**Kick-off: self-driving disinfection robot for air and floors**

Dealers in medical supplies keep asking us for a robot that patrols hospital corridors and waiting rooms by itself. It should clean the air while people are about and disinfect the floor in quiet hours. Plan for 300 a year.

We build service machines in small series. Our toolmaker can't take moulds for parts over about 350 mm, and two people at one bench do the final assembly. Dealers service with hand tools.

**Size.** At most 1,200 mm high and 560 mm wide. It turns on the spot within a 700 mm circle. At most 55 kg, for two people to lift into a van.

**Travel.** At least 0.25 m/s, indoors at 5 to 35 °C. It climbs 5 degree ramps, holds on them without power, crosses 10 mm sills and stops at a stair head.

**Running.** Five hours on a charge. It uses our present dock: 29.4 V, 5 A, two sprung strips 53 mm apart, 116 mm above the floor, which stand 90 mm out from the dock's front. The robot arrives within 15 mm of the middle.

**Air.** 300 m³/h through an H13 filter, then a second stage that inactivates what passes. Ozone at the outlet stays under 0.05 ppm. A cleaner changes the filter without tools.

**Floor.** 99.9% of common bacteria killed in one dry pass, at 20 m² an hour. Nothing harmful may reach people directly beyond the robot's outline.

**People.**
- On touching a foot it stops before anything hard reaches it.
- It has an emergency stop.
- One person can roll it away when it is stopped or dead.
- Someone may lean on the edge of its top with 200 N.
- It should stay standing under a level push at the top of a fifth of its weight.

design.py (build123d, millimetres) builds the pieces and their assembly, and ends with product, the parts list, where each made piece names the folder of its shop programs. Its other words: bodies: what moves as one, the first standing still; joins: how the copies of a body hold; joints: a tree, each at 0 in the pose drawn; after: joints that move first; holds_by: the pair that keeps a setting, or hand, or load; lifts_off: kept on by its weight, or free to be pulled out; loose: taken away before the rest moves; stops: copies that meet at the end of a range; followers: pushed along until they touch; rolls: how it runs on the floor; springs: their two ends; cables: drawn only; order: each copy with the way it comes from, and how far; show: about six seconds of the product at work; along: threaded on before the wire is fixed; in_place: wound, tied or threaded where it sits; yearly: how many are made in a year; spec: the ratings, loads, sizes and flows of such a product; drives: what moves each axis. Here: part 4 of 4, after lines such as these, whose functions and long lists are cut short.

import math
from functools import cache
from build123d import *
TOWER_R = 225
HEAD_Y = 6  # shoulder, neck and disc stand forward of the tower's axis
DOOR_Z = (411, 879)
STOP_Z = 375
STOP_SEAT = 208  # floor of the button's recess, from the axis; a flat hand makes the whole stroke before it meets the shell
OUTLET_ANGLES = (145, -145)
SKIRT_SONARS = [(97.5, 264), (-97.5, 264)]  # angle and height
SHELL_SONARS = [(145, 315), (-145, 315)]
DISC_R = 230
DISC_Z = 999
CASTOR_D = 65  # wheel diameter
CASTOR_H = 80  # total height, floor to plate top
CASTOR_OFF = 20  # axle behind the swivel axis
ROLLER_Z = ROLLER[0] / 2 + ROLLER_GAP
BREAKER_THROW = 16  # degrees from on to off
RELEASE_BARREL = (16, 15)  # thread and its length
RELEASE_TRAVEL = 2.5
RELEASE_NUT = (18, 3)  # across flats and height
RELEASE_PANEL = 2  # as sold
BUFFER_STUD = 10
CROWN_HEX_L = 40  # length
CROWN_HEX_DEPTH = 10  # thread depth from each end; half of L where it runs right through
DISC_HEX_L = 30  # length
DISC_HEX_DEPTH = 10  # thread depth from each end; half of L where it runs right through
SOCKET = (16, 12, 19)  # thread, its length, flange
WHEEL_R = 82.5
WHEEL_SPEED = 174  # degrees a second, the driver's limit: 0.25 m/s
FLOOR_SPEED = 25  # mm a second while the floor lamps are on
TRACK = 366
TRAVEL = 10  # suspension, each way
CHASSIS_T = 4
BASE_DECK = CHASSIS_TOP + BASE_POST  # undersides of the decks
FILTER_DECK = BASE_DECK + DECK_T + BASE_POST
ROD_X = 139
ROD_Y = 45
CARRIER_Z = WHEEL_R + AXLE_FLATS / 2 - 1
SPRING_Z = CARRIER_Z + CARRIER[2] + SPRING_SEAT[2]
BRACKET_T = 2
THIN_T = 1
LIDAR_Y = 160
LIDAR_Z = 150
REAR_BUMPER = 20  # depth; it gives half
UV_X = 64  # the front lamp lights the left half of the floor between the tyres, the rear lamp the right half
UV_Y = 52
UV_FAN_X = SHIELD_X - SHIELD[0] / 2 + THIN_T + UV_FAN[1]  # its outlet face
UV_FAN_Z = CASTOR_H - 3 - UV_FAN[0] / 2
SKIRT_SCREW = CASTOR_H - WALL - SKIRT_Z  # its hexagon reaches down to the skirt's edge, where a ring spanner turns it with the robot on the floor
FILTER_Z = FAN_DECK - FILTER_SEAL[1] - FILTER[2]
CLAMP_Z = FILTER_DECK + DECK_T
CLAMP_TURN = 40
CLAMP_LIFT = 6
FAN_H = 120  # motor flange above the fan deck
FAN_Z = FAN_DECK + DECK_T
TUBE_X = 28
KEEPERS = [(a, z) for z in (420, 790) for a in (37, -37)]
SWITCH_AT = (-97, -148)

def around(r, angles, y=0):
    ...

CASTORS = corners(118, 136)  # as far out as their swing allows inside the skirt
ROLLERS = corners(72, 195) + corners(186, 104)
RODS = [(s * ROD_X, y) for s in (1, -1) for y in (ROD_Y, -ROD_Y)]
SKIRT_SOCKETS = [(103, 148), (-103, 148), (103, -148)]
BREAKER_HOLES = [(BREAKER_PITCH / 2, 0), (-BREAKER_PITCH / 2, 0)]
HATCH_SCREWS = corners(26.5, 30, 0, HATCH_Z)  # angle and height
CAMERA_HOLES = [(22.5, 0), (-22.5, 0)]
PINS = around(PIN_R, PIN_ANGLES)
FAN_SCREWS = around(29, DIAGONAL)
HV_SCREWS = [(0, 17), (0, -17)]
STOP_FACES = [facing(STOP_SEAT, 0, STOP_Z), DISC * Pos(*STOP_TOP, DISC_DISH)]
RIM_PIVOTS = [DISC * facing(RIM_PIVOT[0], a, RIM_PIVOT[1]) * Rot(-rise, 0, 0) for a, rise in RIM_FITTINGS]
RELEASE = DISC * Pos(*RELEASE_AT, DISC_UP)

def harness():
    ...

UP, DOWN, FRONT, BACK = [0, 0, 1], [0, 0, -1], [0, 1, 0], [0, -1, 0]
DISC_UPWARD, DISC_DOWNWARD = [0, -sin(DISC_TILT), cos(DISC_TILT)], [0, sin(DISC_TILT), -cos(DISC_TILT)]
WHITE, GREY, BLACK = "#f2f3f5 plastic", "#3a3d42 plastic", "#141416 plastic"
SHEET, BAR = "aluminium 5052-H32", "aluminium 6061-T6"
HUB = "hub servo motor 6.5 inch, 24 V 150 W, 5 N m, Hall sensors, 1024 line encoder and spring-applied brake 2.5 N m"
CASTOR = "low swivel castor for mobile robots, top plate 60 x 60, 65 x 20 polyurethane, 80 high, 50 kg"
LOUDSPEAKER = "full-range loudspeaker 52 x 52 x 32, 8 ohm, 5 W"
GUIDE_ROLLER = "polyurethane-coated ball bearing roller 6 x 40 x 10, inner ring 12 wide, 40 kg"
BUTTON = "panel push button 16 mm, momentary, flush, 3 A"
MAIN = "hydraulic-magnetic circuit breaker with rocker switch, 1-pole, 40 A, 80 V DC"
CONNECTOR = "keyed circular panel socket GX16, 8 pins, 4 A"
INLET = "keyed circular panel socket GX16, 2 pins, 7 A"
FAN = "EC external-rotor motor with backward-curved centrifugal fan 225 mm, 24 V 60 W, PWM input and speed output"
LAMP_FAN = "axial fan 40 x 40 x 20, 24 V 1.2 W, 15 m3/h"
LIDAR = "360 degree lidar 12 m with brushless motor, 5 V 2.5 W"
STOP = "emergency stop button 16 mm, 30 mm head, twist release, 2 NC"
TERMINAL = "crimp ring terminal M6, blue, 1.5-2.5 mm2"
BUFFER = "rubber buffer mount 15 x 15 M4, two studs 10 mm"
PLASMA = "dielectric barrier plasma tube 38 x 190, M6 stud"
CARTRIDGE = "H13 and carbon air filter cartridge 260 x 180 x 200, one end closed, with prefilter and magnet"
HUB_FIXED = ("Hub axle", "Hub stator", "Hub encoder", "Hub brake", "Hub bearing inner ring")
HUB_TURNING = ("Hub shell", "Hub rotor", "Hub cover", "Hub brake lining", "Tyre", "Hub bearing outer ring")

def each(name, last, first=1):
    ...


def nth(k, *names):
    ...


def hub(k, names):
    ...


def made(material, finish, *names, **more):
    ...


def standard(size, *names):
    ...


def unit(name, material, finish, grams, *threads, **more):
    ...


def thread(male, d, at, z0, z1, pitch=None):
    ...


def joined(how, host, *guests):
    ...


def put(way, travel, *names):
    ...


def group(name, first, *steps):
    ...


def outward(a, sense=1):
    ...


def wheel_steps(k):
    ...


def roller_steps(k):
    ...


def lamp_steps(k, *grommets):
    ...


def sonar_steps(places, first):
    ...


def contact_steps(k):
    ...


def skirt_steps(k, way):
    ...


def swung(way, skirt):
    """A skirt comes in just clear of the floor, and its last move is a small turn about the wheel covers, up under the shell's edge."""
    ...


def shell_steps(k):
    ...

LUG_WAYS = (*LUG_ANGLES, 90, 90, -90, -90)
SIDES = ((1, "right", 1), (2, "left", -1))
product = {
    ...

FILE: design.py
    "pieces": {
        **made("ABS V0", WHITE, "Rear shell", "Front shell", "Door"),
        **made("ABS V0", GREY, "Rear skirt", "Front skirt", "Wheel cover"),
        **made("ABS", WHITE, "Disc top", "Disc bottom", "Disc cap", "Outlet bezel", "Shoulder tab", "Door keeper", "Seam strip"),
        **made("PBT-GF30", WHITE, "Shell tab"),
        **made(BAR, "white paint", "Rim stud"),
        **made("silicone", "grey rubber", "UV pad"),  # a ceramic-filled grade
        **made("ABS", GREY, "Skirt block", "Filter cup"),
        **made("ABS", BLACK, "Neck", "Outlet grille", "Sonar cup", "Rim socket"),
        **made("acetal (POM)", "#2f7fa8 plastic", "Clamp ring"),
        **made("acrylic", "#5a55ff plastic", "Light ring"),
        **made("mild steel S235", "black paint", "Chassis plate"),
        **made("steel DC01", "zinc steel", "Battery tray", "Battery strap", "Lidar bracket", "Camera bracket", "Door strike"),
        **made(SHEET, "aluminium", "Base deck", "Filter deck", "Fan deck", "Top deck", "Drum", "Drum hatch", "Neck ring", "Fan spider", "Catalyst guard", "UV shield", "UV bezel"),
        **made(SHEET, "black paint", "Crown plate"),
        **made("aluminium 6063-T6", "aluminium", "Base post", "Tower post", "UV heat sink"),
        **made(BAR, "aluminium", "Wheel carrier", "Axle cap", "Stop post", "Fan pillar", "Cover post", "Guide pin", "Roller leg"),
        **made("hardened shaft steel", "ground steel", "Guide rod"),
        **made("brass C360", "nickel", "Charging contact"),
        **made("spring steel", "zinc steel", "Spring"),
        **made("foam", "black foam", "Filter seal", "Deck seal", "Drum seal", "Battery pad"),
        **made("rubber", "black rubber", "Rebound ring"),
        **made("FR4", "green plastic", "Power board", "Control board", "UV board"),
        # The screws are bought with a dry locking patch
        **standard("ISO7380 M6x25", "Roller screw"),
        **standard("ISO7380 M6x16", "Chassis screw", "Post screw", "Base deck screw", "Deck screw"),
        **standard("ISO7380 M6x12", "Castor screw"),
        **standard("ISO7380 M4x12", "Pin screw", "Neck screw", "Leg screw"),
        **standard("ISO7380 M4x10", "Spider screw", "Module screw", "Crown screw", "Disc screw", "Cover screw"),
        **standard("ISO7380 M4x8", "Mounting screw", "Lug screw", "Tab screw", "Converter screw", "Strap screw"),
        **standard("ISO7380 M4x6", "Bracket screw", "Inlet screw", "Hatch screw"),
        **standard("ISO7380 M3x12", "Reed screw"),
        **standard("ISO7380 M3x8", "Lidar screw", "Dust sensor screw", "Switch screw", "Reserve screw"),
        **standard("ISO7380 M3x6", "Speaker screw", "Board screw", "Camera screw", "Computer screw"),
        **standard("ISO7380 M3x5", "Cliff screw"),
        **standard("ISO4762 M5x30", "Cap screw"),
        **standard("ISO4762 M4x30", "Guard screw"),
        **standard("ISO4762 M3x40", "UV screw"),
        **standard("TAPPING 4.2x9.5", "UV fan screw"),
        **standard("ISO4032 M6", "Contact nut"),
        **standard("ISO4035 M6", "Terminal nut"),
        **standard("ISO10511 M4", "Buffer nut"),
        **standard("CLINCH M6", "Castor nut"),
        **standard("CLINCH M4", "Lug nut", "Base deck nut", "Inlet nut", "Guard nut", "Crown nut", "Converter nut", "Hatch nut"),
        **standard("CLINCH M3", "Lidar nut", "Dust sensor nut", "Reed nut", "Reserve nut"),
        **standard("STANDOFF M3x8", "Board standoff", "Computer standoff", "Reed standoff"),
        **standard("MAGNET 10x3", "Magnet"),
        **standard("MAGNET 10x4", "Cap magnet"),
        **standard("ISO4035 M16x1.5", "Gland nut"),
        **standard("ISO7089 M12", "Spring seat"),
        **standard("FOOT 10x3", "Bump stop"),
        "Hub axle": unit(HUB, "steel", "steel", 160),
        "Hub brake": unit(HUB, "steel", "zinc steel", 760),
        "Hub brake lining": unit(HUB, "phenolic", "black", 18),
        "Hub stator": unit(HUB, "steel", "copper", 1150),
        "Hub encoder": unit(HUB, "FR4", "green plastic", 25),
        "Hub bearing inner ring": unit(HUB, "steel", "steel", 17),
        "Hub bearing outer ring": unit(HUB, "steel", "steel", 22),
        "Hub rotor": unit(HUB, "neodymium", "nickel", 145),
        "Hub shell": unit(HUB, "aluminium", "black paint", 650),
        "Hub cover": unit(HUB, "aluminium", "aluminium", 145),
        "Tyre": unit(HUB, "rubber", "black rubber", 400),
        "Castor plate": unit(CASTOR, "zinc steel", "zinc steel", 86),
        "Castor fork": unit(CASTOR, "zinc steel", "zinc steel", 96),
        "Castor wheel": unit(CASTOR, "rubber", "grey", 55),
        "Roller hub": unit(GUIDE_ROLLER, "bearing steel", "steel", 6),
        "Roller wheel": unit(GUIDE_ROLLER, "rubber", "grey", 17),
        "Contact washer": unit("large or penny washer ISO7093 M6, 18 x 1.6, zinc steel", "mild steel", "zinc steel", 2.79),
        "Bush": unit("sealed linear ball bush LM12UU, 12 x 21 x 30, 410 N", "bearing steel", "ground steel", 32),
        "Cable gland": unit("split cable gland M16 x 1.5 for leads with plugs", "pa6", "black plastic", 9, thread(True, 16, (0, 0), 0, -13, 1.5)),
        **{name: unit(kind, "zinc", "nickel", 8, thread(True, SOCKET[0], (0, 0), 0, SOCKET[1], 1)) for name, kind in (("Cover socket", CONNECTOR), ("Charger socket", INLET))},
        **{name: unit(kind, "zinc", "nickel", 2, thread(False, SOCKET[0], (0, 0), 0, 3, 1)) for name, kind in (("Socket nut", CONNECTOR), ("Charger socket nut", INLET))},
        "Cover plug": unit("keyed circular cable plug GX16, 8 pins, 4 A", "zinc", "nickel", 16, thread(False, SOCKET[0], (0, 0), SOCKET[1] - 5, SOCKET[1], 1)),
        "Skirt screw": unit(f"hexagon spacer bolt M4 x {SKIRT_SCREW} + 8, 7 across flats", "zinc steel", "zinc steel", 19, thread(True, 4, (0, 0), 0, -8)),
        "Grommet": unit("EPDM push-in grommet, hole 20, bore 15, groove 3", "rubber", "black rubber", 1.7, flexible=True),
        **{name: unit(f"EPDM push-in grommet, hole 12, bore 8, groove {t}", "rubber", "black rubber", grams, flexible=True)
           for name, t, grams in (("Chassis grommet", CHASSIS_T, 1.1), ("Shield grommet", THIN_T, 0.87))},
        "Ring terminal": unit(TERMINAL, "copper, tinned", "tin", 1.06),
        "Terminal sleeve": unit(TERMINAL, "pvc", "blue plastic", 0.09),
        "Cable tie": unit("cable tie 3.6 x 140, nylon, 180 N", "pa66", "black plastic", 0.5, flexible=True),
        "Crown standoff": unit("hexagon standoff M4 x 40, female-female, 7 across flats, brass", "brass", "brass", 12.78, thread(False, 4, (0, 0), 0, CROWN_HEX_DEPTH), thread(False, 4, (0, 0), CROWN_HEX_L, CROWN_HEX_L - CROWN_HEX_DEPTH)),
        "Disc standoff": unit("hexagon standoff M4 x 30, female-female, 7 across flats, brass", "brass", "brass", 9.18, thread(False, 4, (0, 0), 0, DISC_HEX_DEPTH), thread(False, 4, (0, 0), DISC_HEX_L, DISC_HEX_L - DISC_HEX_DEPTH)),
        "Battery": unit("lithium-ion battery pack 7S9P 25.9 V 45 Ah with 60 A fuse, 50 A protection board and thermistor", "abs", "#24508f plastic", 7300),
        "Reserve battery": unit("NiMH battery pack 21.6 V 0.8 Ah, 18 cells in a flanged case, with resettable fuse", "abs", "green plastic", 250),
        "Converter": unit("potted buck-boost DC converter, 18 to 36 V in, 24 V 8 A out", "aluminium", "aluminium", 290),
        "Motor driver": unit("two-channel hub motor servo driver 20 to 48 V, 15 A a channel, 30 A peak, CAN, two limit inputs", "aluminium", "black paint", 450),
        "Computer": unit("fanless Linux computer with Wi-Fi, LTE and audio amplifier, 12 V 15 W", "aluminium", "dark grey paint", 900),
        "Lidar base": unit(LIDAR, "abs", "black plastic", 120),
        "Lidar rotor": unit(LIDAR, "abs", "black plastic", 70),
        "Depth camera": unit("stereo depth camera 90 x 25 x 25, USB 5 V 2 W", "aluminium", "black paint", 72, *[thread(False, 3, p, 0, 5) for p in CAMERA_HOLES]),
        "Sonar": unit("ultrasonic range sensor 19 mm, RS-485, 5 V 0.1 W", "abs", "black plastic", 12),
        "Cliff sensor": unit("infrared cliff sensor 5 V 0.1 W", "abs", "black plastic", 4),
        "Dust sensor": unit("laser particle sensor PM2.5, 5 V 0.4 W", "abs", "steel", 42),
        "Reed switch": unit("flange reed switch, normally open, 0.5 A", "abs", "black plastic", 3),
        "Speaker frame": unit(LOUDSPEAKER, "zinc steel", "zinc steel", 67),
        "Speaker magnet": unit(LOUDSPEAKER, "hard ferrite", "black ferrite", 37),
        "Speaker cone": unit(LOUDSPEAKER, "paper", "black paper", 1.4, flexible=True),
        "Speaker terminals": unit(LOUDSPEAKER, "tinned brass on fibre board", "tin", 0.4),
        "Main switch": unit(MAIN, "pa66", "black plastic", 62, *[thread(False, 3, p, 0, -6) for p in BREAKER_HOLES]),
        "Main switch rocker": unit(MAIN, "pa66", "red plastic", 6),
        "Release button body": unit(BUTTON, "stainless steel", "stainless steel", 13.7, thread(True, RELEASE_BARREL[0], (0, 0), 0, -RELEASE_BARREL[1], 1)),
        "Release button": unit(BUTTON, "stainless steel", "stainless steel", 2.3),
        "Release button nut": unit(BUTTON, "stainless steel", "stainless steel", 2.4, thread(False, RELEASE_BARREL[0], (0, 0), -RELEASE_PANEL, -RELEASE_PANEL - RELEASE_NUT[1], 1)),
        "Stop button body": unit(STOP, "pa6", "black plastic", 5, thread(True, 16, (0, 0), -9.5, -0.5, 1)),
        "Stop button head": unit(STOP, "pa6", "#a3161f plastic", 6),
        "Stop button nut": unit(STOP, "pa6", "grey plastic", 1.5, thread(False, 16, (0, 0), -5.9, -2, 1)),
        "Stop button contacts": unit(STOP, "pa6", "grey plastic", 5),
        "Fan stator": unit(FAN, "steel", "aluminium", 750, *[thread(False, 4, p, FAN_H, FAN_H - 9) for p in FAN_SCREWS]),
        "Fan impeller": unit(FAN, "PA6-GF30", "black plastic", 650),
        "Inlet ring": unit("inlet ring for a 225 mm impeller", "zinc steel", "zinc steel", 430),
        "Buffer rubber": unit(BUFFER, "rubber, 55 shore a", "black rubber", 2.4, flexible=True),
        "Buffer plate": unit(BUFFER, "zinc steel", "zinc steel", 2.9, thread(True, 4, (0, 0), 0, -BUFFER_STUD)),
        "Filter cartridge": unit(CARTRIDGE, "pp", "white plastic", 800),
        "Carbon layer": unit(CARTRIDGE, "activated carbon", "black", 450),
        "Filter magnet": unit(CARTRIDGE, "bonded neodymium", "black", 58),
        "Prefilter": unit(CARTRIDGE, "pa6", "black plastic", 40),
        "Plasma tube base": unit(PLASMA, "pbt", "white plastic", 35, thread(True, 6, (0, 0), -BRACKET_T, -12)),
        "Plasma tube glass": unit(PLASMA, "glass", "clear", 68),
        "Plasma electrode": unit(PLASMA, "aluminium", "aluminium", 15),
        "Plasma mesh": unit(PLASMA, "stainless steel", "stainless steel", 22),
        "High voltage module": unit("potted plasma driver module for two tubes, 24 V 15 W", "pbt", "black plastic", 280, *[thread(False, 4, p, 0, 10) for p in HV_SCREWS], *[thread(False, 6, (x, 0), 0, 12) for x in (TUBE_X, -TUBE_X)]),
        "Ozone catalyst": unit("manganese oxide honeycomb 240 x 20", "aluminium", "dark grey paint", 350),
        "Quartz window": unit("quartz glass pane 148 x 20 x 2", "glass", "clear", 13),
        "UV fan frame": unit(LAMP_FAN, "pbt, glass-filled", "black plastic", 16.2),
        "UV fan rotor": unit(LAMP_FAN, "pbt, glass-filled, on a steel ring magnet", "dark grey plastic", 11.2),
        "Floor light": unit("green LED strip 14 x 3 in a PVC jacket, 24 V 2 W", "pvc", "#19e88a plastic", 25),
        "Blue LED ring": unit("blue LED light ring, 48 LEDs, 24 V 4 W", "FR4", "#5a55ff plastic", 35),
        "Bumper": unit("skinned foam safety bumper, 40 high, cut to contour from 80 deep to 20 at its ends, normally closed contact chain", "foam", "black rubber", 340),
        "Rear bumper": unit(f"skinned foam safety bumper, 40 high, {REAR_BUMPER} deep, normally closed contact chain", "foam", "black rubber", 120),
    },
    "bodies": {
        "frame": ["Chassis plate-1"],
        **{f"{side} carrier": [*nth(k, "Wheel carrier", "Axle cap"), *each("Cap screw", 4 * k, 4 * k - 3), *each("Bush", 2 * k, 2 * k - 1), *each("Bush", 2 * k + 4, 2 * k + 3), *each("Spring seat", 2 * k, 2 * k - 1), *hub(k, HUB_FIXED)] for k, side, _ in SIDES},
        **{f"{side} wheel": hub(k, HUB_TURNING) for k, side, _ in SIDES},
        **{f"fork {k}": [f"Castor fork-{k}"] for k in range(1, 5)},
        **{f"castor {k}": [f"Castor wheel-{k}"] for k in range(1, 5)},
        **{f"roller {k}": [f"Roller wheel-{k}"] for k in range(1, 9)},
        "impeller": ["Fan impeller-1"],
        **{f"uv fan {k}": [f"UV fan rotor-{k}"] for k in (1, 2)},
        "lidar rotor": ["Lidar rotor-1"],
        "clamp ring": ["Clamp ring-1"],
        "filter cup": ["Filter cup-1"],
        "filter": nth(1, "Filter cartridge", "Carbon layer", "Prefilter", "Filter magnet"),
        "door": ["Door-1", "Magnet-5", *each("Door strike", 4)],
        "stop head": ["Stop button head-1"],
        "top stop head": ["Stop button head-2"],
        "rocker": ["Main switch rocker-1"],
        "release button": ["Release button-1"],
    },
    "joins": [
        *joined("press", "Chassis plate-1", *each("Castor nut", 16)),
        *joined("glue", "Wheel carrier-1", *each("Bush", 2), *each("Bush", 6, 5)),
        *joined("glue", "Wheel carrier-2", *each("Bush", 4, 3), *each("Bush", 8, 7)),
        *[[*nth(k, "Hub axle", "Axle cap"), "clamp"] for k, _, _ in SIDES],
        *joined("press", "Lidar bracket-1", *each("Lidar nut", 4)),
        *joined("press", "Base deck-1", *each("Lug nut", 8), *each("Base deck nut", 6), *each("Board standoff", 12)),
        *joined("press", "Filter deck-1", *each("Computer standoff", 4), *each("Dust sensor nut", 2), *each("Converter nut", 2), *each("Reserve nut", 2)),
        *joined("press", "Drum-1", *each("Hatch nut", 4)),
        *joined("press", "Fan deck-1", *each("Reed nut", 2), *each("Reed standoff", 2), *each("Inlet nut", 4)),
        *joined("press", "Top deck-1", *each("Guard nut", 4)),
        *joined("press", "Crown plate-1", *each("Crown nut", 8)),
        *joined("snap", "Chassis plate-1", "Chassis grommet-1"),
        *joined("snap", "UV shield-1", "Shield grommet-1"),
        *joined("snap", "Base deck-1", *each("Grommet", 6)),
        *joined("snap", "Filter deck-1", *each("Grommet", 8, 7)),
        *[[*nth(k, "Cable tie", "Stop post"), "tie"] for k in (1, 2)],
        *joined("glue", "Top deck-1", "Drum seal-1"),
        *[[f"Cap magnet-{k}", f"Disc screw-{k + 4}", "magnet"] for k in range(1, 5)],
        *joined("snap", "Top deck-1", "Grommet-9"),
        *joined("glue", "Fan deck-1", "Filter seal-1", "Deck seal-1"),
        *joined("glue", "Filter deck-1", "Deck seal-2"),
        *joined("glue", "Neck-1", "Neck ring-1"),
        *[[f"{guest}-{k}", f"{host}-{k}", "glue"] for guest, host, count in (("Quartz window", "UV bezel", 2), ("Battery pad", "Battery strap", 2), ("Bump stop", "Stop post", 2), ("Magnet", "Door keeper", 4), ("Sonar", "Sonar cup", 4), ("Rim stud", "Rim socket", 4)) for k in range(1, count + 1)],
        *[[*nth(k, guest, "Plasma tube glass"), how] for k in (1, 2) for guest, how in (("Plasma tube base", "glue"), ("Plasma electrode", "press"), ("Plasma mesh", "press"))],
        # formed covers have no bosses of their own: their fittings are bonded in with methacrylate, on a jig that takes up the forming's scatter
        *joined("glue", "Rear shell-1", *each("Shell tab", 2), *each("Shoulder tab", 2), *each("Door keeper", 4)),
        *joined("glue", "Front shell-1", *each("Shell tab", 4, 3), *each("Shoulder tab", 4, 3), *each("Seam strip", 4), *each("Outlet grille", 2), *each("Outlet bezel", 2), *each("Sonar cup", 4, 3)),
        *joined("glue", "Door-1", "Magnet-5", *each("Door strike", 4)),
        *joined("glue", "Rear skirt-1", *each("Skirt block", 4), "Floor light-1", "Rear bumper-1"),
        *joined("glue", "Front skirt-1", *each("Skirt block", 8, 5), "Floor light-2", "Bumper-1", *each("Sonar cup", 2)),
        *joined("glue", "Disc bottom-1", "Neck-1", "Light ring-1", "Blue LED ring-1"),
        *joined("glue", "Disc top-1", *each("Rim socket", 4)),
        *joined("glue", "Disc cap-1", *each("Cap magnet", 4)),
    ],
    "joints": [
        *[{"name": f"{side} suspension", "type": "slide", "on": "frame", "moves": f"{side} carrier", "at": [s * ROD_X, ROD_Y, CARRIER_Z], "axis": UP, "range": [-TRAVEL, TRAVEL]} for _, side, s in SIDES],
        *[{"name": f"{side} wheel", "type": "hinge", "on": f"{side} carrier", "moves": f"{side} wheel", "at": [s * TRACK / 2, 0, WHEEL_R], "axis": [1, 0, 0]} for _, side, s in SIDES],
        *[{"name": f"swivel {k}", "type": "hinge", "on": "frame", "moves": f"fork {k}", "at": [x, y, CASTOR_H], "axis": UP} for k, (x, y) in enumerate(CASTORS, 1)],
        *[{"name": f"castor {k}", "type": "hinge", "on": f"fork {k}", "moves": f"castor {k}", "at": [x, y - CASTOR_OFF, CASTOR_D / 2], "axis": [1, 0, 0]} for k, (x, y) in enumerate(CASTORS, 1)],
        *[{"name": f"roller {k}", "type": "hinge", "on": "frame", "moves": f"roller {k}", "at": [x, y, ROLLER_Z], "axis": [1, 0, 0]} for k, (x, y) in enumerate(ROLLERS, 1)],
        {"name": "fan", "type": "hinge", "on": "frame", "moves": "impeller", "at": [0, 0, FAN_Z + 90], "axis": UP},
        *[{"name": f"uv fan {k}", "type": "hinge", "on": "frame", "moves": f"uv fan {k}", "at": [-s * (UV_X + UV_FAN_X), s * UV_Y, UV_FAN_Z], "axis": [s, 0, 0]} for k, _, s in SIDES],
        {"name": "lidar", "type": "hinge", "on": "frame", "moves": "lidar rotor", "at": [0, LIDAR_Y, LIDAR_Z + 26], "axis": UP},
        {"name": "clamp", "type": "hinge", "on": "frame", "moves": "clamp ring", "at": [0, 0, CLAMP_Z], "axis": UP, "range": [-CLAMP_TURN, 0], "holds_by": ["Clamp ring-1", "Filter cup-1"]},
        {"name": "cup", "type": "slide", "on": "frame", "moves": "filter cup", "at": [*PINS[0], FILTER_Z - 15], "axis": UP, "range": [-CLAMP_LIFT, 0.5], "lifts_off": True},
        {"name": "filter", "type": "slide", "on": "filter cup", "moves": "filter", "at": [0, 0, FILTER_Z], "axis": BACK, "range": [0, 370], "loose": True, "after": {"clamp": -CLAMP_TURN, "door": 400}},
        {"name": "door", "type": "slide", "on": "frame", "moves": "door", "at": [0, -TOWER_R, sum(DOOR_Z) / 2], "axis": BACK, "range": [0, 400], "loose": True},  # four magnets hold it with about 40 N; a hand tips it out by the notch
        {"name": "stop", "type": "slide", "on": "frame", "moves": "stop head", "at": [0, -STOP_SEAT, STOP_Z], "axis": FRONT, "range": [0, 4]},
        {"name": "top stop", "type": "slide", "on": "frame", "moves": "top stop head", "at": list(STOP_FACES[1].position), "axis": DISC_DOWNWARD, "range": [0, 4]},
        {"name": "main switch", "type": "hinge", "on": "frame", "moves": "rocker", "at": [*SWITCH_AT, FILTER_DECK], "axis": FRONT, "range": [-BREAKER_THROW, 0]},
        {"name": "release", "type": "slide", "on": "frame", "moves": "release button", "at": list(RELEASE.position), "axis": DISC_DOWNWARD, "range": [0, RELEASE_TRAVEL]},
    ],
    "stops": [
        *[{"joint": f"{side} suspension", "at": TRAVEL, "between": nth(k, "Wheel carrier", "Bump stop")} for k, side, _ in SIDES],
        *[{"joint": f"{side} suspension", "at": -TRAVEL, "between": [f"Wheel carrier-{k}", f"Rebound ring-{2 * k}"]} for k, side, _ in SIDES],
        *[{"joint": "clamp", "at": a, "between": ["Clamp ring-1", "Guide pin-1"]} for a in (0, -CLAMP_TURN)],
    ],
    "followers": [{"joint": "cup", "between": ["Filter cup-1", "Clamp ring-1"], "toward": -1}],
    "springs": [{"copy": f"Spring-{k}", "from": ["right carrier" if x > 0 else "left carrier", [x, y, SPRING_Z]], "to": ["frame", [x, y, BASE_DECK]]} for k, (x, y) in enumerate(RODS, 1)],
    "drives": [
        *[{"joint": f"{side} wheel", "by": nth(k, "Hub stator", "Hub rotor"), "rated": 5, "peak": 12, "speed": WHEEL_SPEED, "brake": True} for k, side, _ in SIDES],
        {"joint": "fan", "by": ["Fan stator-1", "Fan impeller-1"], "rated": 0.25, "peak": 0.4, "speed": 12000},
        {"joint": "lidar", "by": ["Lidar base-1", "Lidar rotor-1"], "rated": 0.005, "peak": 0.01, "speed": 3600},
    ],
    "rolls": {"along": FRONT, "wheels": [["right wheel", "Tyre-1"], ["left wheel", "Tyre-2"], *[[f"castor {k}", f"Castor wheel-{k}"] for k in range(1, 5)]]},
    # Rails, all from the power board:
    #   PACK  21 to 29.4 V         battery (lead "battery", 2 x 4 mm2). The contacts ("dock", two pins of each front skirt plug) and the socket behind the door ("charger") charge it
    #                              at 29.4 V 5 A through a diode each and a 7 A fuse, also while the robot is switched off
    #   BAT   21 to 29.4 V, 40 A   PACK through the main switch, which is the breaker ("switch"); every load lies behind it
    #   SAFE  21 to 29.4 V, 30 A   BAT behind two 40 A relays in series, precharged through 39 ohm: the servo driver ("driver", 2 x 4 mm2), at 15 A a motor
    #   24 V, 8 A                  from BAT by the converter ("converter", 10 A fuse)
    #   LIVE  24 V, 6.5 A          24 V behind two more relays in series: the brakes' coils (1.5 A fuse) and AIR
    #   AIR   24 V, 7 A fuse       fan, plasma and each UV board with its cooling fan, fused again on the control board at 3.5, 1 and 2 A
    #   AUX   24 V, 3 A fuse       relay coils, lights (0.75 A fuse) and the control board ("control", with AIR), which makes 5 V, 2 A for its sensors
    #   12 V, 3 A                  from BAT, on a fuse of its own: the computer ("computer"), which feeds lidar and depth camera by USB and drives the speaker
    #   RESERVE 21.6 V, 1.5 A fuse the reserve pack ("reserve"), trickle-charged from BAT; it feeds nothing but the release button ("release")
    # The two stop buttons ("stop", and the disc's by way of "release", which has six cores) lie in series, and each of their two chains feeds one relay of each pair. The control board closes them ("link") once it has found no contact welded, and after a stop
    #   only when the operator resets it.
    # Hub motors with Hall sensors and encoders: servo driver (CAN on "bus"), leads "right" and "left". Their brakes ("brake 1", "brake 2", by a MOSFET) close when LIVE is lost;
    #   the release button lifts them for as long as it is held; the reserve pack lasts an hour of that.
    # The front bumper and cliff sensors open the driver's forward limit input, the rear ones its reverse input ("limits"), with no program between.
    #   Within 500 of anything that lidar, camera or sonars see, it slows to 0.15 m/s, and downhill to 0.1. It reverses only off the dock or an obstacle, 100 at 0.05 m/s, and then turns on the spot.
    # Control board: "fan" (AIR, PWM, speed), "plasma" and "uv 1", "uv 2" (AIR, by MOSFETs), "blue" and "green" (AUX, by MOSFETs), "sonar" (RS-485), "cliff" (two sensors each), "dust",
    #   "skirt 1" and "skirt 2" (the front skirt's sonars, light and bumper; "green" also takes the rear bumper's chain). Either reed switch ("door", "filter") holds the plasma's MOSFET off while it is open,
    #   and each cliff sensor the UV's while it sees no floor, as does the board's own tilt sensor on a slope or sill.
    # Floor lamps: twelve UV-C LEDs each, 85 mW at 300 mA. They are on only in the floor program, at FLOOR_SPEED in lanes 250 apart, for 10 mJ/cm2 or more in one pass.
    #   The air fan then runs at 1,400 rpm. Each board feeds its own cooling fan ("fan" of UV_PLUGS), and a thermistor dims it if that stalls.
    "cables": harness(),
    "order": [
        {"put": ["Chassis plate-1"]},
        put(UP, 20, *each("Castor nut", 16)), put(UP, 20, "Chassis grommet-1"),
        *[put(DOWN, 30, *nth(k, "Castor plate", "Castor fork", "Castor wheel")) for k in range(1, 5)], put(DOWN, 14, *each("Castor screw", 16)),
        put(DOWN, 80, *each("Cliff sensor", 8)), put(DOWN, 80, *each("Cliff screw", 16)), put(DOWN, 80, *nth(1, "Speaker frame", "Speaker magnet", "Speaker cone", "Speaker terminals")), put(DOWN, 80, *each("Speaker screw", 4)),
        *[step for k in range(1, 9) for step in roller_steps(k)], put(UP, 20, *each("Leg screw", 16)),
        put(DOWN, 80, *each("Cover post", 4)), put(UP, 20, *each("Cover screw", 4)),
        # The rods' screws are tightened against a bar in the cross hole, once the carriers have lined the rods up
        put(UP, 40, *each("Guide rod", 4), *each("Base post", 4)), put(DOWN, 90, *each("Chassis screw", 8)), put(UP, 170, *each("Rebound ring", 4)),
        *wheel_steps(1), *wheel_steps(2), put(UP, 120, *each("Spring seat", 4)), put(UP, 120, *each("Spring", 4)),
        *lamp_steps(1, (1, BACK), (2, FRONT)), *lamp_steps(2, (3, FRONT)),  # each lamp covers a rod's screw
        put(UP, 170, "Battery tray-1"), put(UP, 170, "Battery-1"),
        *[step for k in (1, 2) for step in (group(f"strap {k}", f"Battery strap-{k}", put(DOWN, 130, f"Battery pad-{k}")), put(UP, 170, f"@strap {k}"))], put(UP, 170, *each("Strap screw", 4)),
        group("lidar", "Lidar bracket-1", put(DOWN, 10, *each("Lidar nut", 4)), put(UP, 20, "Lidar base-1", "Lidar rotor-1"), put(UP, 50, *each("Lidar screw", 4))),
        put(UP, 170, "@lidar"), put(UP, 170, *each("Bracket screw", 2)),
        group("base deck", "Base deck-1", *[put(outward(a, -1), 15, f"Lug nut-{k}") for k, a in enumerate(LUG_WAYS, 1)], put(DOWN, 40, *each("Base deck nut", 6), *each("Board standoff", 12)),
              put(UP, 20, *each("Grommet", 6), *each("Cover socket", 3)), put(DOWN, 20, *each("Socket nut", 3)), put(UP, 20, *each("Base post", 8, 5)), put(DOWN, 50, *each("Post screw", 4)),
              put(DOWN, 30, *each("Stop post", 2)), put(UP, 30, *each("Base deck screw", 2)), put(DOWN, 10, *each("Bump stop", 2))),
        put(UP, 120, "@base deck"), put(UP, 30, *each("Base deck screw", 10, 3)), {"put": each("Cable tie", 2), "in_place": "tied"},
        group("camera", "Camera bracket-1", put(FRONT, 20, "Depth camera-1"), put(BACK, 30, *each("Camera screw", 2))),
        put(UP, 170, "@camera"), put(UP, 170, "Motor driver-1", "Power board-1", "Control board-1"), put(UP, 40, *each("Mounting screw", 6), *each("Board screw", 12)),

        group("filter deck", "Filter deck-1", put(UP, 20, *each("Computer standoff", 4), *each("Converter nut", 2)), put(DOWN, 20, *each("Dust sensor nut", 2), *each("Reserve nut", 2)), put(UP, 20, *each("Grommet", 8, 7)),
              put(DOWN, 20, "Charger socket-1"), put(UP, 20, "Charger socket nut-1", "Reserve battery-1"), put(UP, 50, *each("Reserve screw", 2)),
              put(DOWN, 40, "Main switch-1", "Main switch rocker-1"), put(UP, 20, *each("Switch screw", 2)), put(DOWN, 40, "Converter-1"), put(DOWN, 50, *each("Converter screw", 2)),
              put(UP, 20, "Clamp ring-1", "Dust sensor-1"), put(UP, 40, *each("Guide pin", 3), *each("Dust sensor screw", 2)), put(DOWN, 40, *each("Pin screw", 3)),
              put(UP, 40, *each("Tower post", 4)), put(DOWN, 40, *each("Post screw", 8, 5)), put(DOWN, 40, "Computer-1"), put(DOWN, 60, *each("Computer screw", 4))),
        put(UP, 80, "@filter deck"), put(UP, 40, *each("Deck screw", 4)), put(UP, 260, "Filter cup-1", "Deck seal-2"),
        group("fan", "Fan spider-1", put(DOWN, 20, "Fan stator-1", "Fan impeller-1"), put(UP, 20, *each("Spider screw", 4))),
        group("fan deck", "Fan deck-1", put(DOWN, 20, *each("Inlet nut", 4), *each("Reed nut", 2)), put(UP, 20, *each("Reed standoff", 2), *each("Cable gland", 3)), put(DOWN, 20, *each("Gland nut", 3)),
              put(UP, 20, "Inlet ring-1", "Reed switch-1"), put(UP, 40, *each("Inlet screw", 4), *each("Reed screw", 2)), put(DOWN, 20, "Reed switch-2"), put(DOWN, 20, *each("Reed screw", 4, 3)),
              *[put(UP, 40, *nth(k, "Buffer plate", "Buffer rubber"), f"Buffer plate-{k + 4}") for k in range(1, 5)], put(DOWN, 20, *each("Buffer nut", 4)), put(UP, 30, *each("Fan pillar", 4)),
              put(UP, 130, "@fan"), put(UP, 20, *each("Spider screw", 8, 5)), put(UP, 130, *each("Tower post", 8, 5)), put(DOWN, 30, *each("Post screw", 12, 9)), put(DOWN, 20, "Filter seal-1", "Deck seal-1")),
        put(UP, 40, "@fan deck"), put(UP, 40, *each("Deck screw", 8, 5)),
        group("drum", "Drum-1", *[put(outward(a, -1), 15, f"Hatch nut-{k}") for k, (a, _) in enumerate(HATCH_SCREWS, 1)]), put(UP, 260, "@drum"),
        group("plasma", "Catalyst guard-1", put(FRONT, 20, "High voltage module-1"), put(BACK, 30, *each("Module screw", 2)),
              *[put(BACK, 30, *nth(k, "Plasma tube base", "Plasma tube glass", "Plasma electrode", "Plasma mesh")) for k in (1, 2)]),
        group("top deck", "Top deck-1", put(UP, 20, *each("Guard nut", 4)), put(UP, 20, "Grommet-9"), put(UP, 20, *each("Crown standoff", 4)), put(DOWN, 20, *each("Crown screw", 4)),
              put(DOWN, 20, "Drum seal-1", "Ozone catalyst-1"), put(DOWN, 20, "@plasma"), put(DOWN, 40, *each("Guard screw", 4))),
        put(UP, 120, "@top deck"), put(UP, 60, *each("Deck screw", 12, 9)),
        group("crown", "Crown plate-1", put(DOWN, 20, *each("Crown nut", 8), "Cover socket-4"), put(UP, 20, "Socket nut-4")), put(UP, 20, "@crown"), put(UP, 20, *each("Crown screw", 8, 5)),
        put(outward(90), 40, "Wheel cover-1"), put(outward(-90), 40, "Wheel cover-2"), put(DOWN, 40, *each("Cover screw", 8, 5)),
        group("front shell", "Front shell-1", *shell_steps(2), put(outward(-90), 30, *each("Seam strip", 2)), put(outward(90), 30, *each("Seam strip", 4, 3)), *sonar_steps(SHELL_SONARS, 3),
              *[put(outward(a), 60, f"Outlet {name}-{k}") for k, a in enumerate(OUTLET_ANGLES, 1) for name in ("grille", "bezel")]),
        put(FRONT, 260, "@front shell"),
        *[group(f"keeper {k}", f"Door keeper-{k}", put(outward(a), 20, f"Magnet-{k}")) for k, (a, _) in enumerate(KEEPERS, 1)],
        group("rear shell", "Rear shell-1", *shell_steps(1), *[put(outward(a, -1), 20, f"@keeper {k}") for k, (a, _) in enumerate(KEEPERS, 1)],
              put(BACK, 80, "Stop button body-1", "Stop button head-1"), put(FRONT, 50, "Stop button nut-1"), put(FRONT, 50, "Stop button contacts-1")),
        put(BACK, 260, "@rear shell"), *[put(outward(a), 30, f"Lug screw-{k}") for k, a in enumerate(LUG_WAYS, 1)], put(UP, 20, *each("Tab screw", 4)),
        *[{"put": [f"Cover plug-{k}"], "path": [[0, 0, -15], [math.copysign(120, x), math.copysign(90, y), 0]]} for k, (x, y) in enumerate(SKIRT_SOCKETS, 1)],  # each with its skirt standing before the robot
        group("rear skirt", "Rear skirt-1", *skirt_steps(1, FRONT), put(BACK, 130, "Rear bumper-1")), swung(BACK, "@rear skirt"),
        group("front skirt", "Front skirt-1", *skirt_steps(2, BACK), *sonar_steps(SKIRT_SONARS, 1), *contact_steps(1), *contact_steps(2), put(FRONT, 130, "Bumper-1")),
        swung(FRONT, "@front skirt"), put(DOWN, 80, *each("Skirt screw", 8)),
        group("neck", "Neck-1", put(DISC_UPWARD, 60, "Neck ring-1")),
        group("head", "Disc bottom-1", put(DISC_UPWARD, 30, *each("Disc standoff", 4), "Blue LED ring-1"), put(DISC_DOWNWARD, 20, *each("Disc screw", 4), "Light ring-1"), put(DISC_DOWNWARD, 20, "@neck")),
        put(UP, 30, "@head"), put(UP, 100, *each("Neck screw", 4)), put(UP, 100, "Cover plug-4"),
        group("lid", "Disc top-1", put(DISC_UPWARD, 40, "Release button body-1", "Release button-1", "Stop button body-2", "Stop button head-2"),
              put(DISC_DOWNWARD, 40, "Release button nut-1", "Stop button nut-2"), put(DISC_DOWNWARD, 40, "Stop button contacts-2"),
              put(DISC_DOWNWARD, 40, *each("Rim socket", 4)), *[put(list(p.z_axis.direction), 30, f"Rim stud-{k}") for k, p in enumerate(RIM_PIVOTS, 1)]),
        put(DISC_UPWARD, 40, "@lid"), put(DISC_UPWARD, 30, *each("Disc screw", 8, 5)),
        group("cap", "Disc cap-1", put(DISC_DOWNWARD, 20, *each("Cap magnet", 4))), put(DISC_UPWARD, 20, "@cap"),
        put(BACK, 100, "Drum hatch-1"), *[put(outward(a), 30, f"Hatch screw-{k}") for k, (a, _) in enumerate(HATCH_SCREWS, 1)],
        put(BACK, 380, *nth(1, "Filter cartridge", "Carbon layer", "Prefilter", "Filter magnet")),  # the clamp is opened for this, and shut after it
        group("door", "Door-1", *[put(outward(a, -1), 20, f"Door strike-{k}") for k, (a, _) in enumerate(KEEPERS, 1)], put(FRONT, 60, "Magnet-5")), put(BACK, 80, "@door"),
    ],
    "show": [
        {"light": True, "seconds": 0.5},
        {"move": {"roll": 500, "fan": 2160, "lidar": 1800}, "seconds": 2, "steady": True},
        {"move": {"roll": 500 + 1.5 * FLOOR_SPEED, "fan": 3240, "lidar": 3240, "uv fan 1": 2160, "uv fan 2": 2160}, "seconds": 1.5, "steady": True},  # the floor program
        {"move": {"door": 400}, "seconds": 1},
        {"move": {"clamp": -CLAMP_TURN}, "seconds": 0.5},
        {"move": {"filter": 300}, "seconds": 0.8},
        {"move": {"filter": 0}, "seconds": 0.7},
        {"move": {"clamp": 0, "door": 0}, "seconds": 1},
    ],
    "spec": {"grams": 47000, "volts": 25.9, "watts": 170, "run_hours": 5,
             "loads": [{"on": "Disc top-1", "newtons": 200, "way": DOWN, "at": [*around(DISC_R - 25, [45], HEAD_Y)[0], DISC_Z + 20]}]},  # someone leans on the rim
}
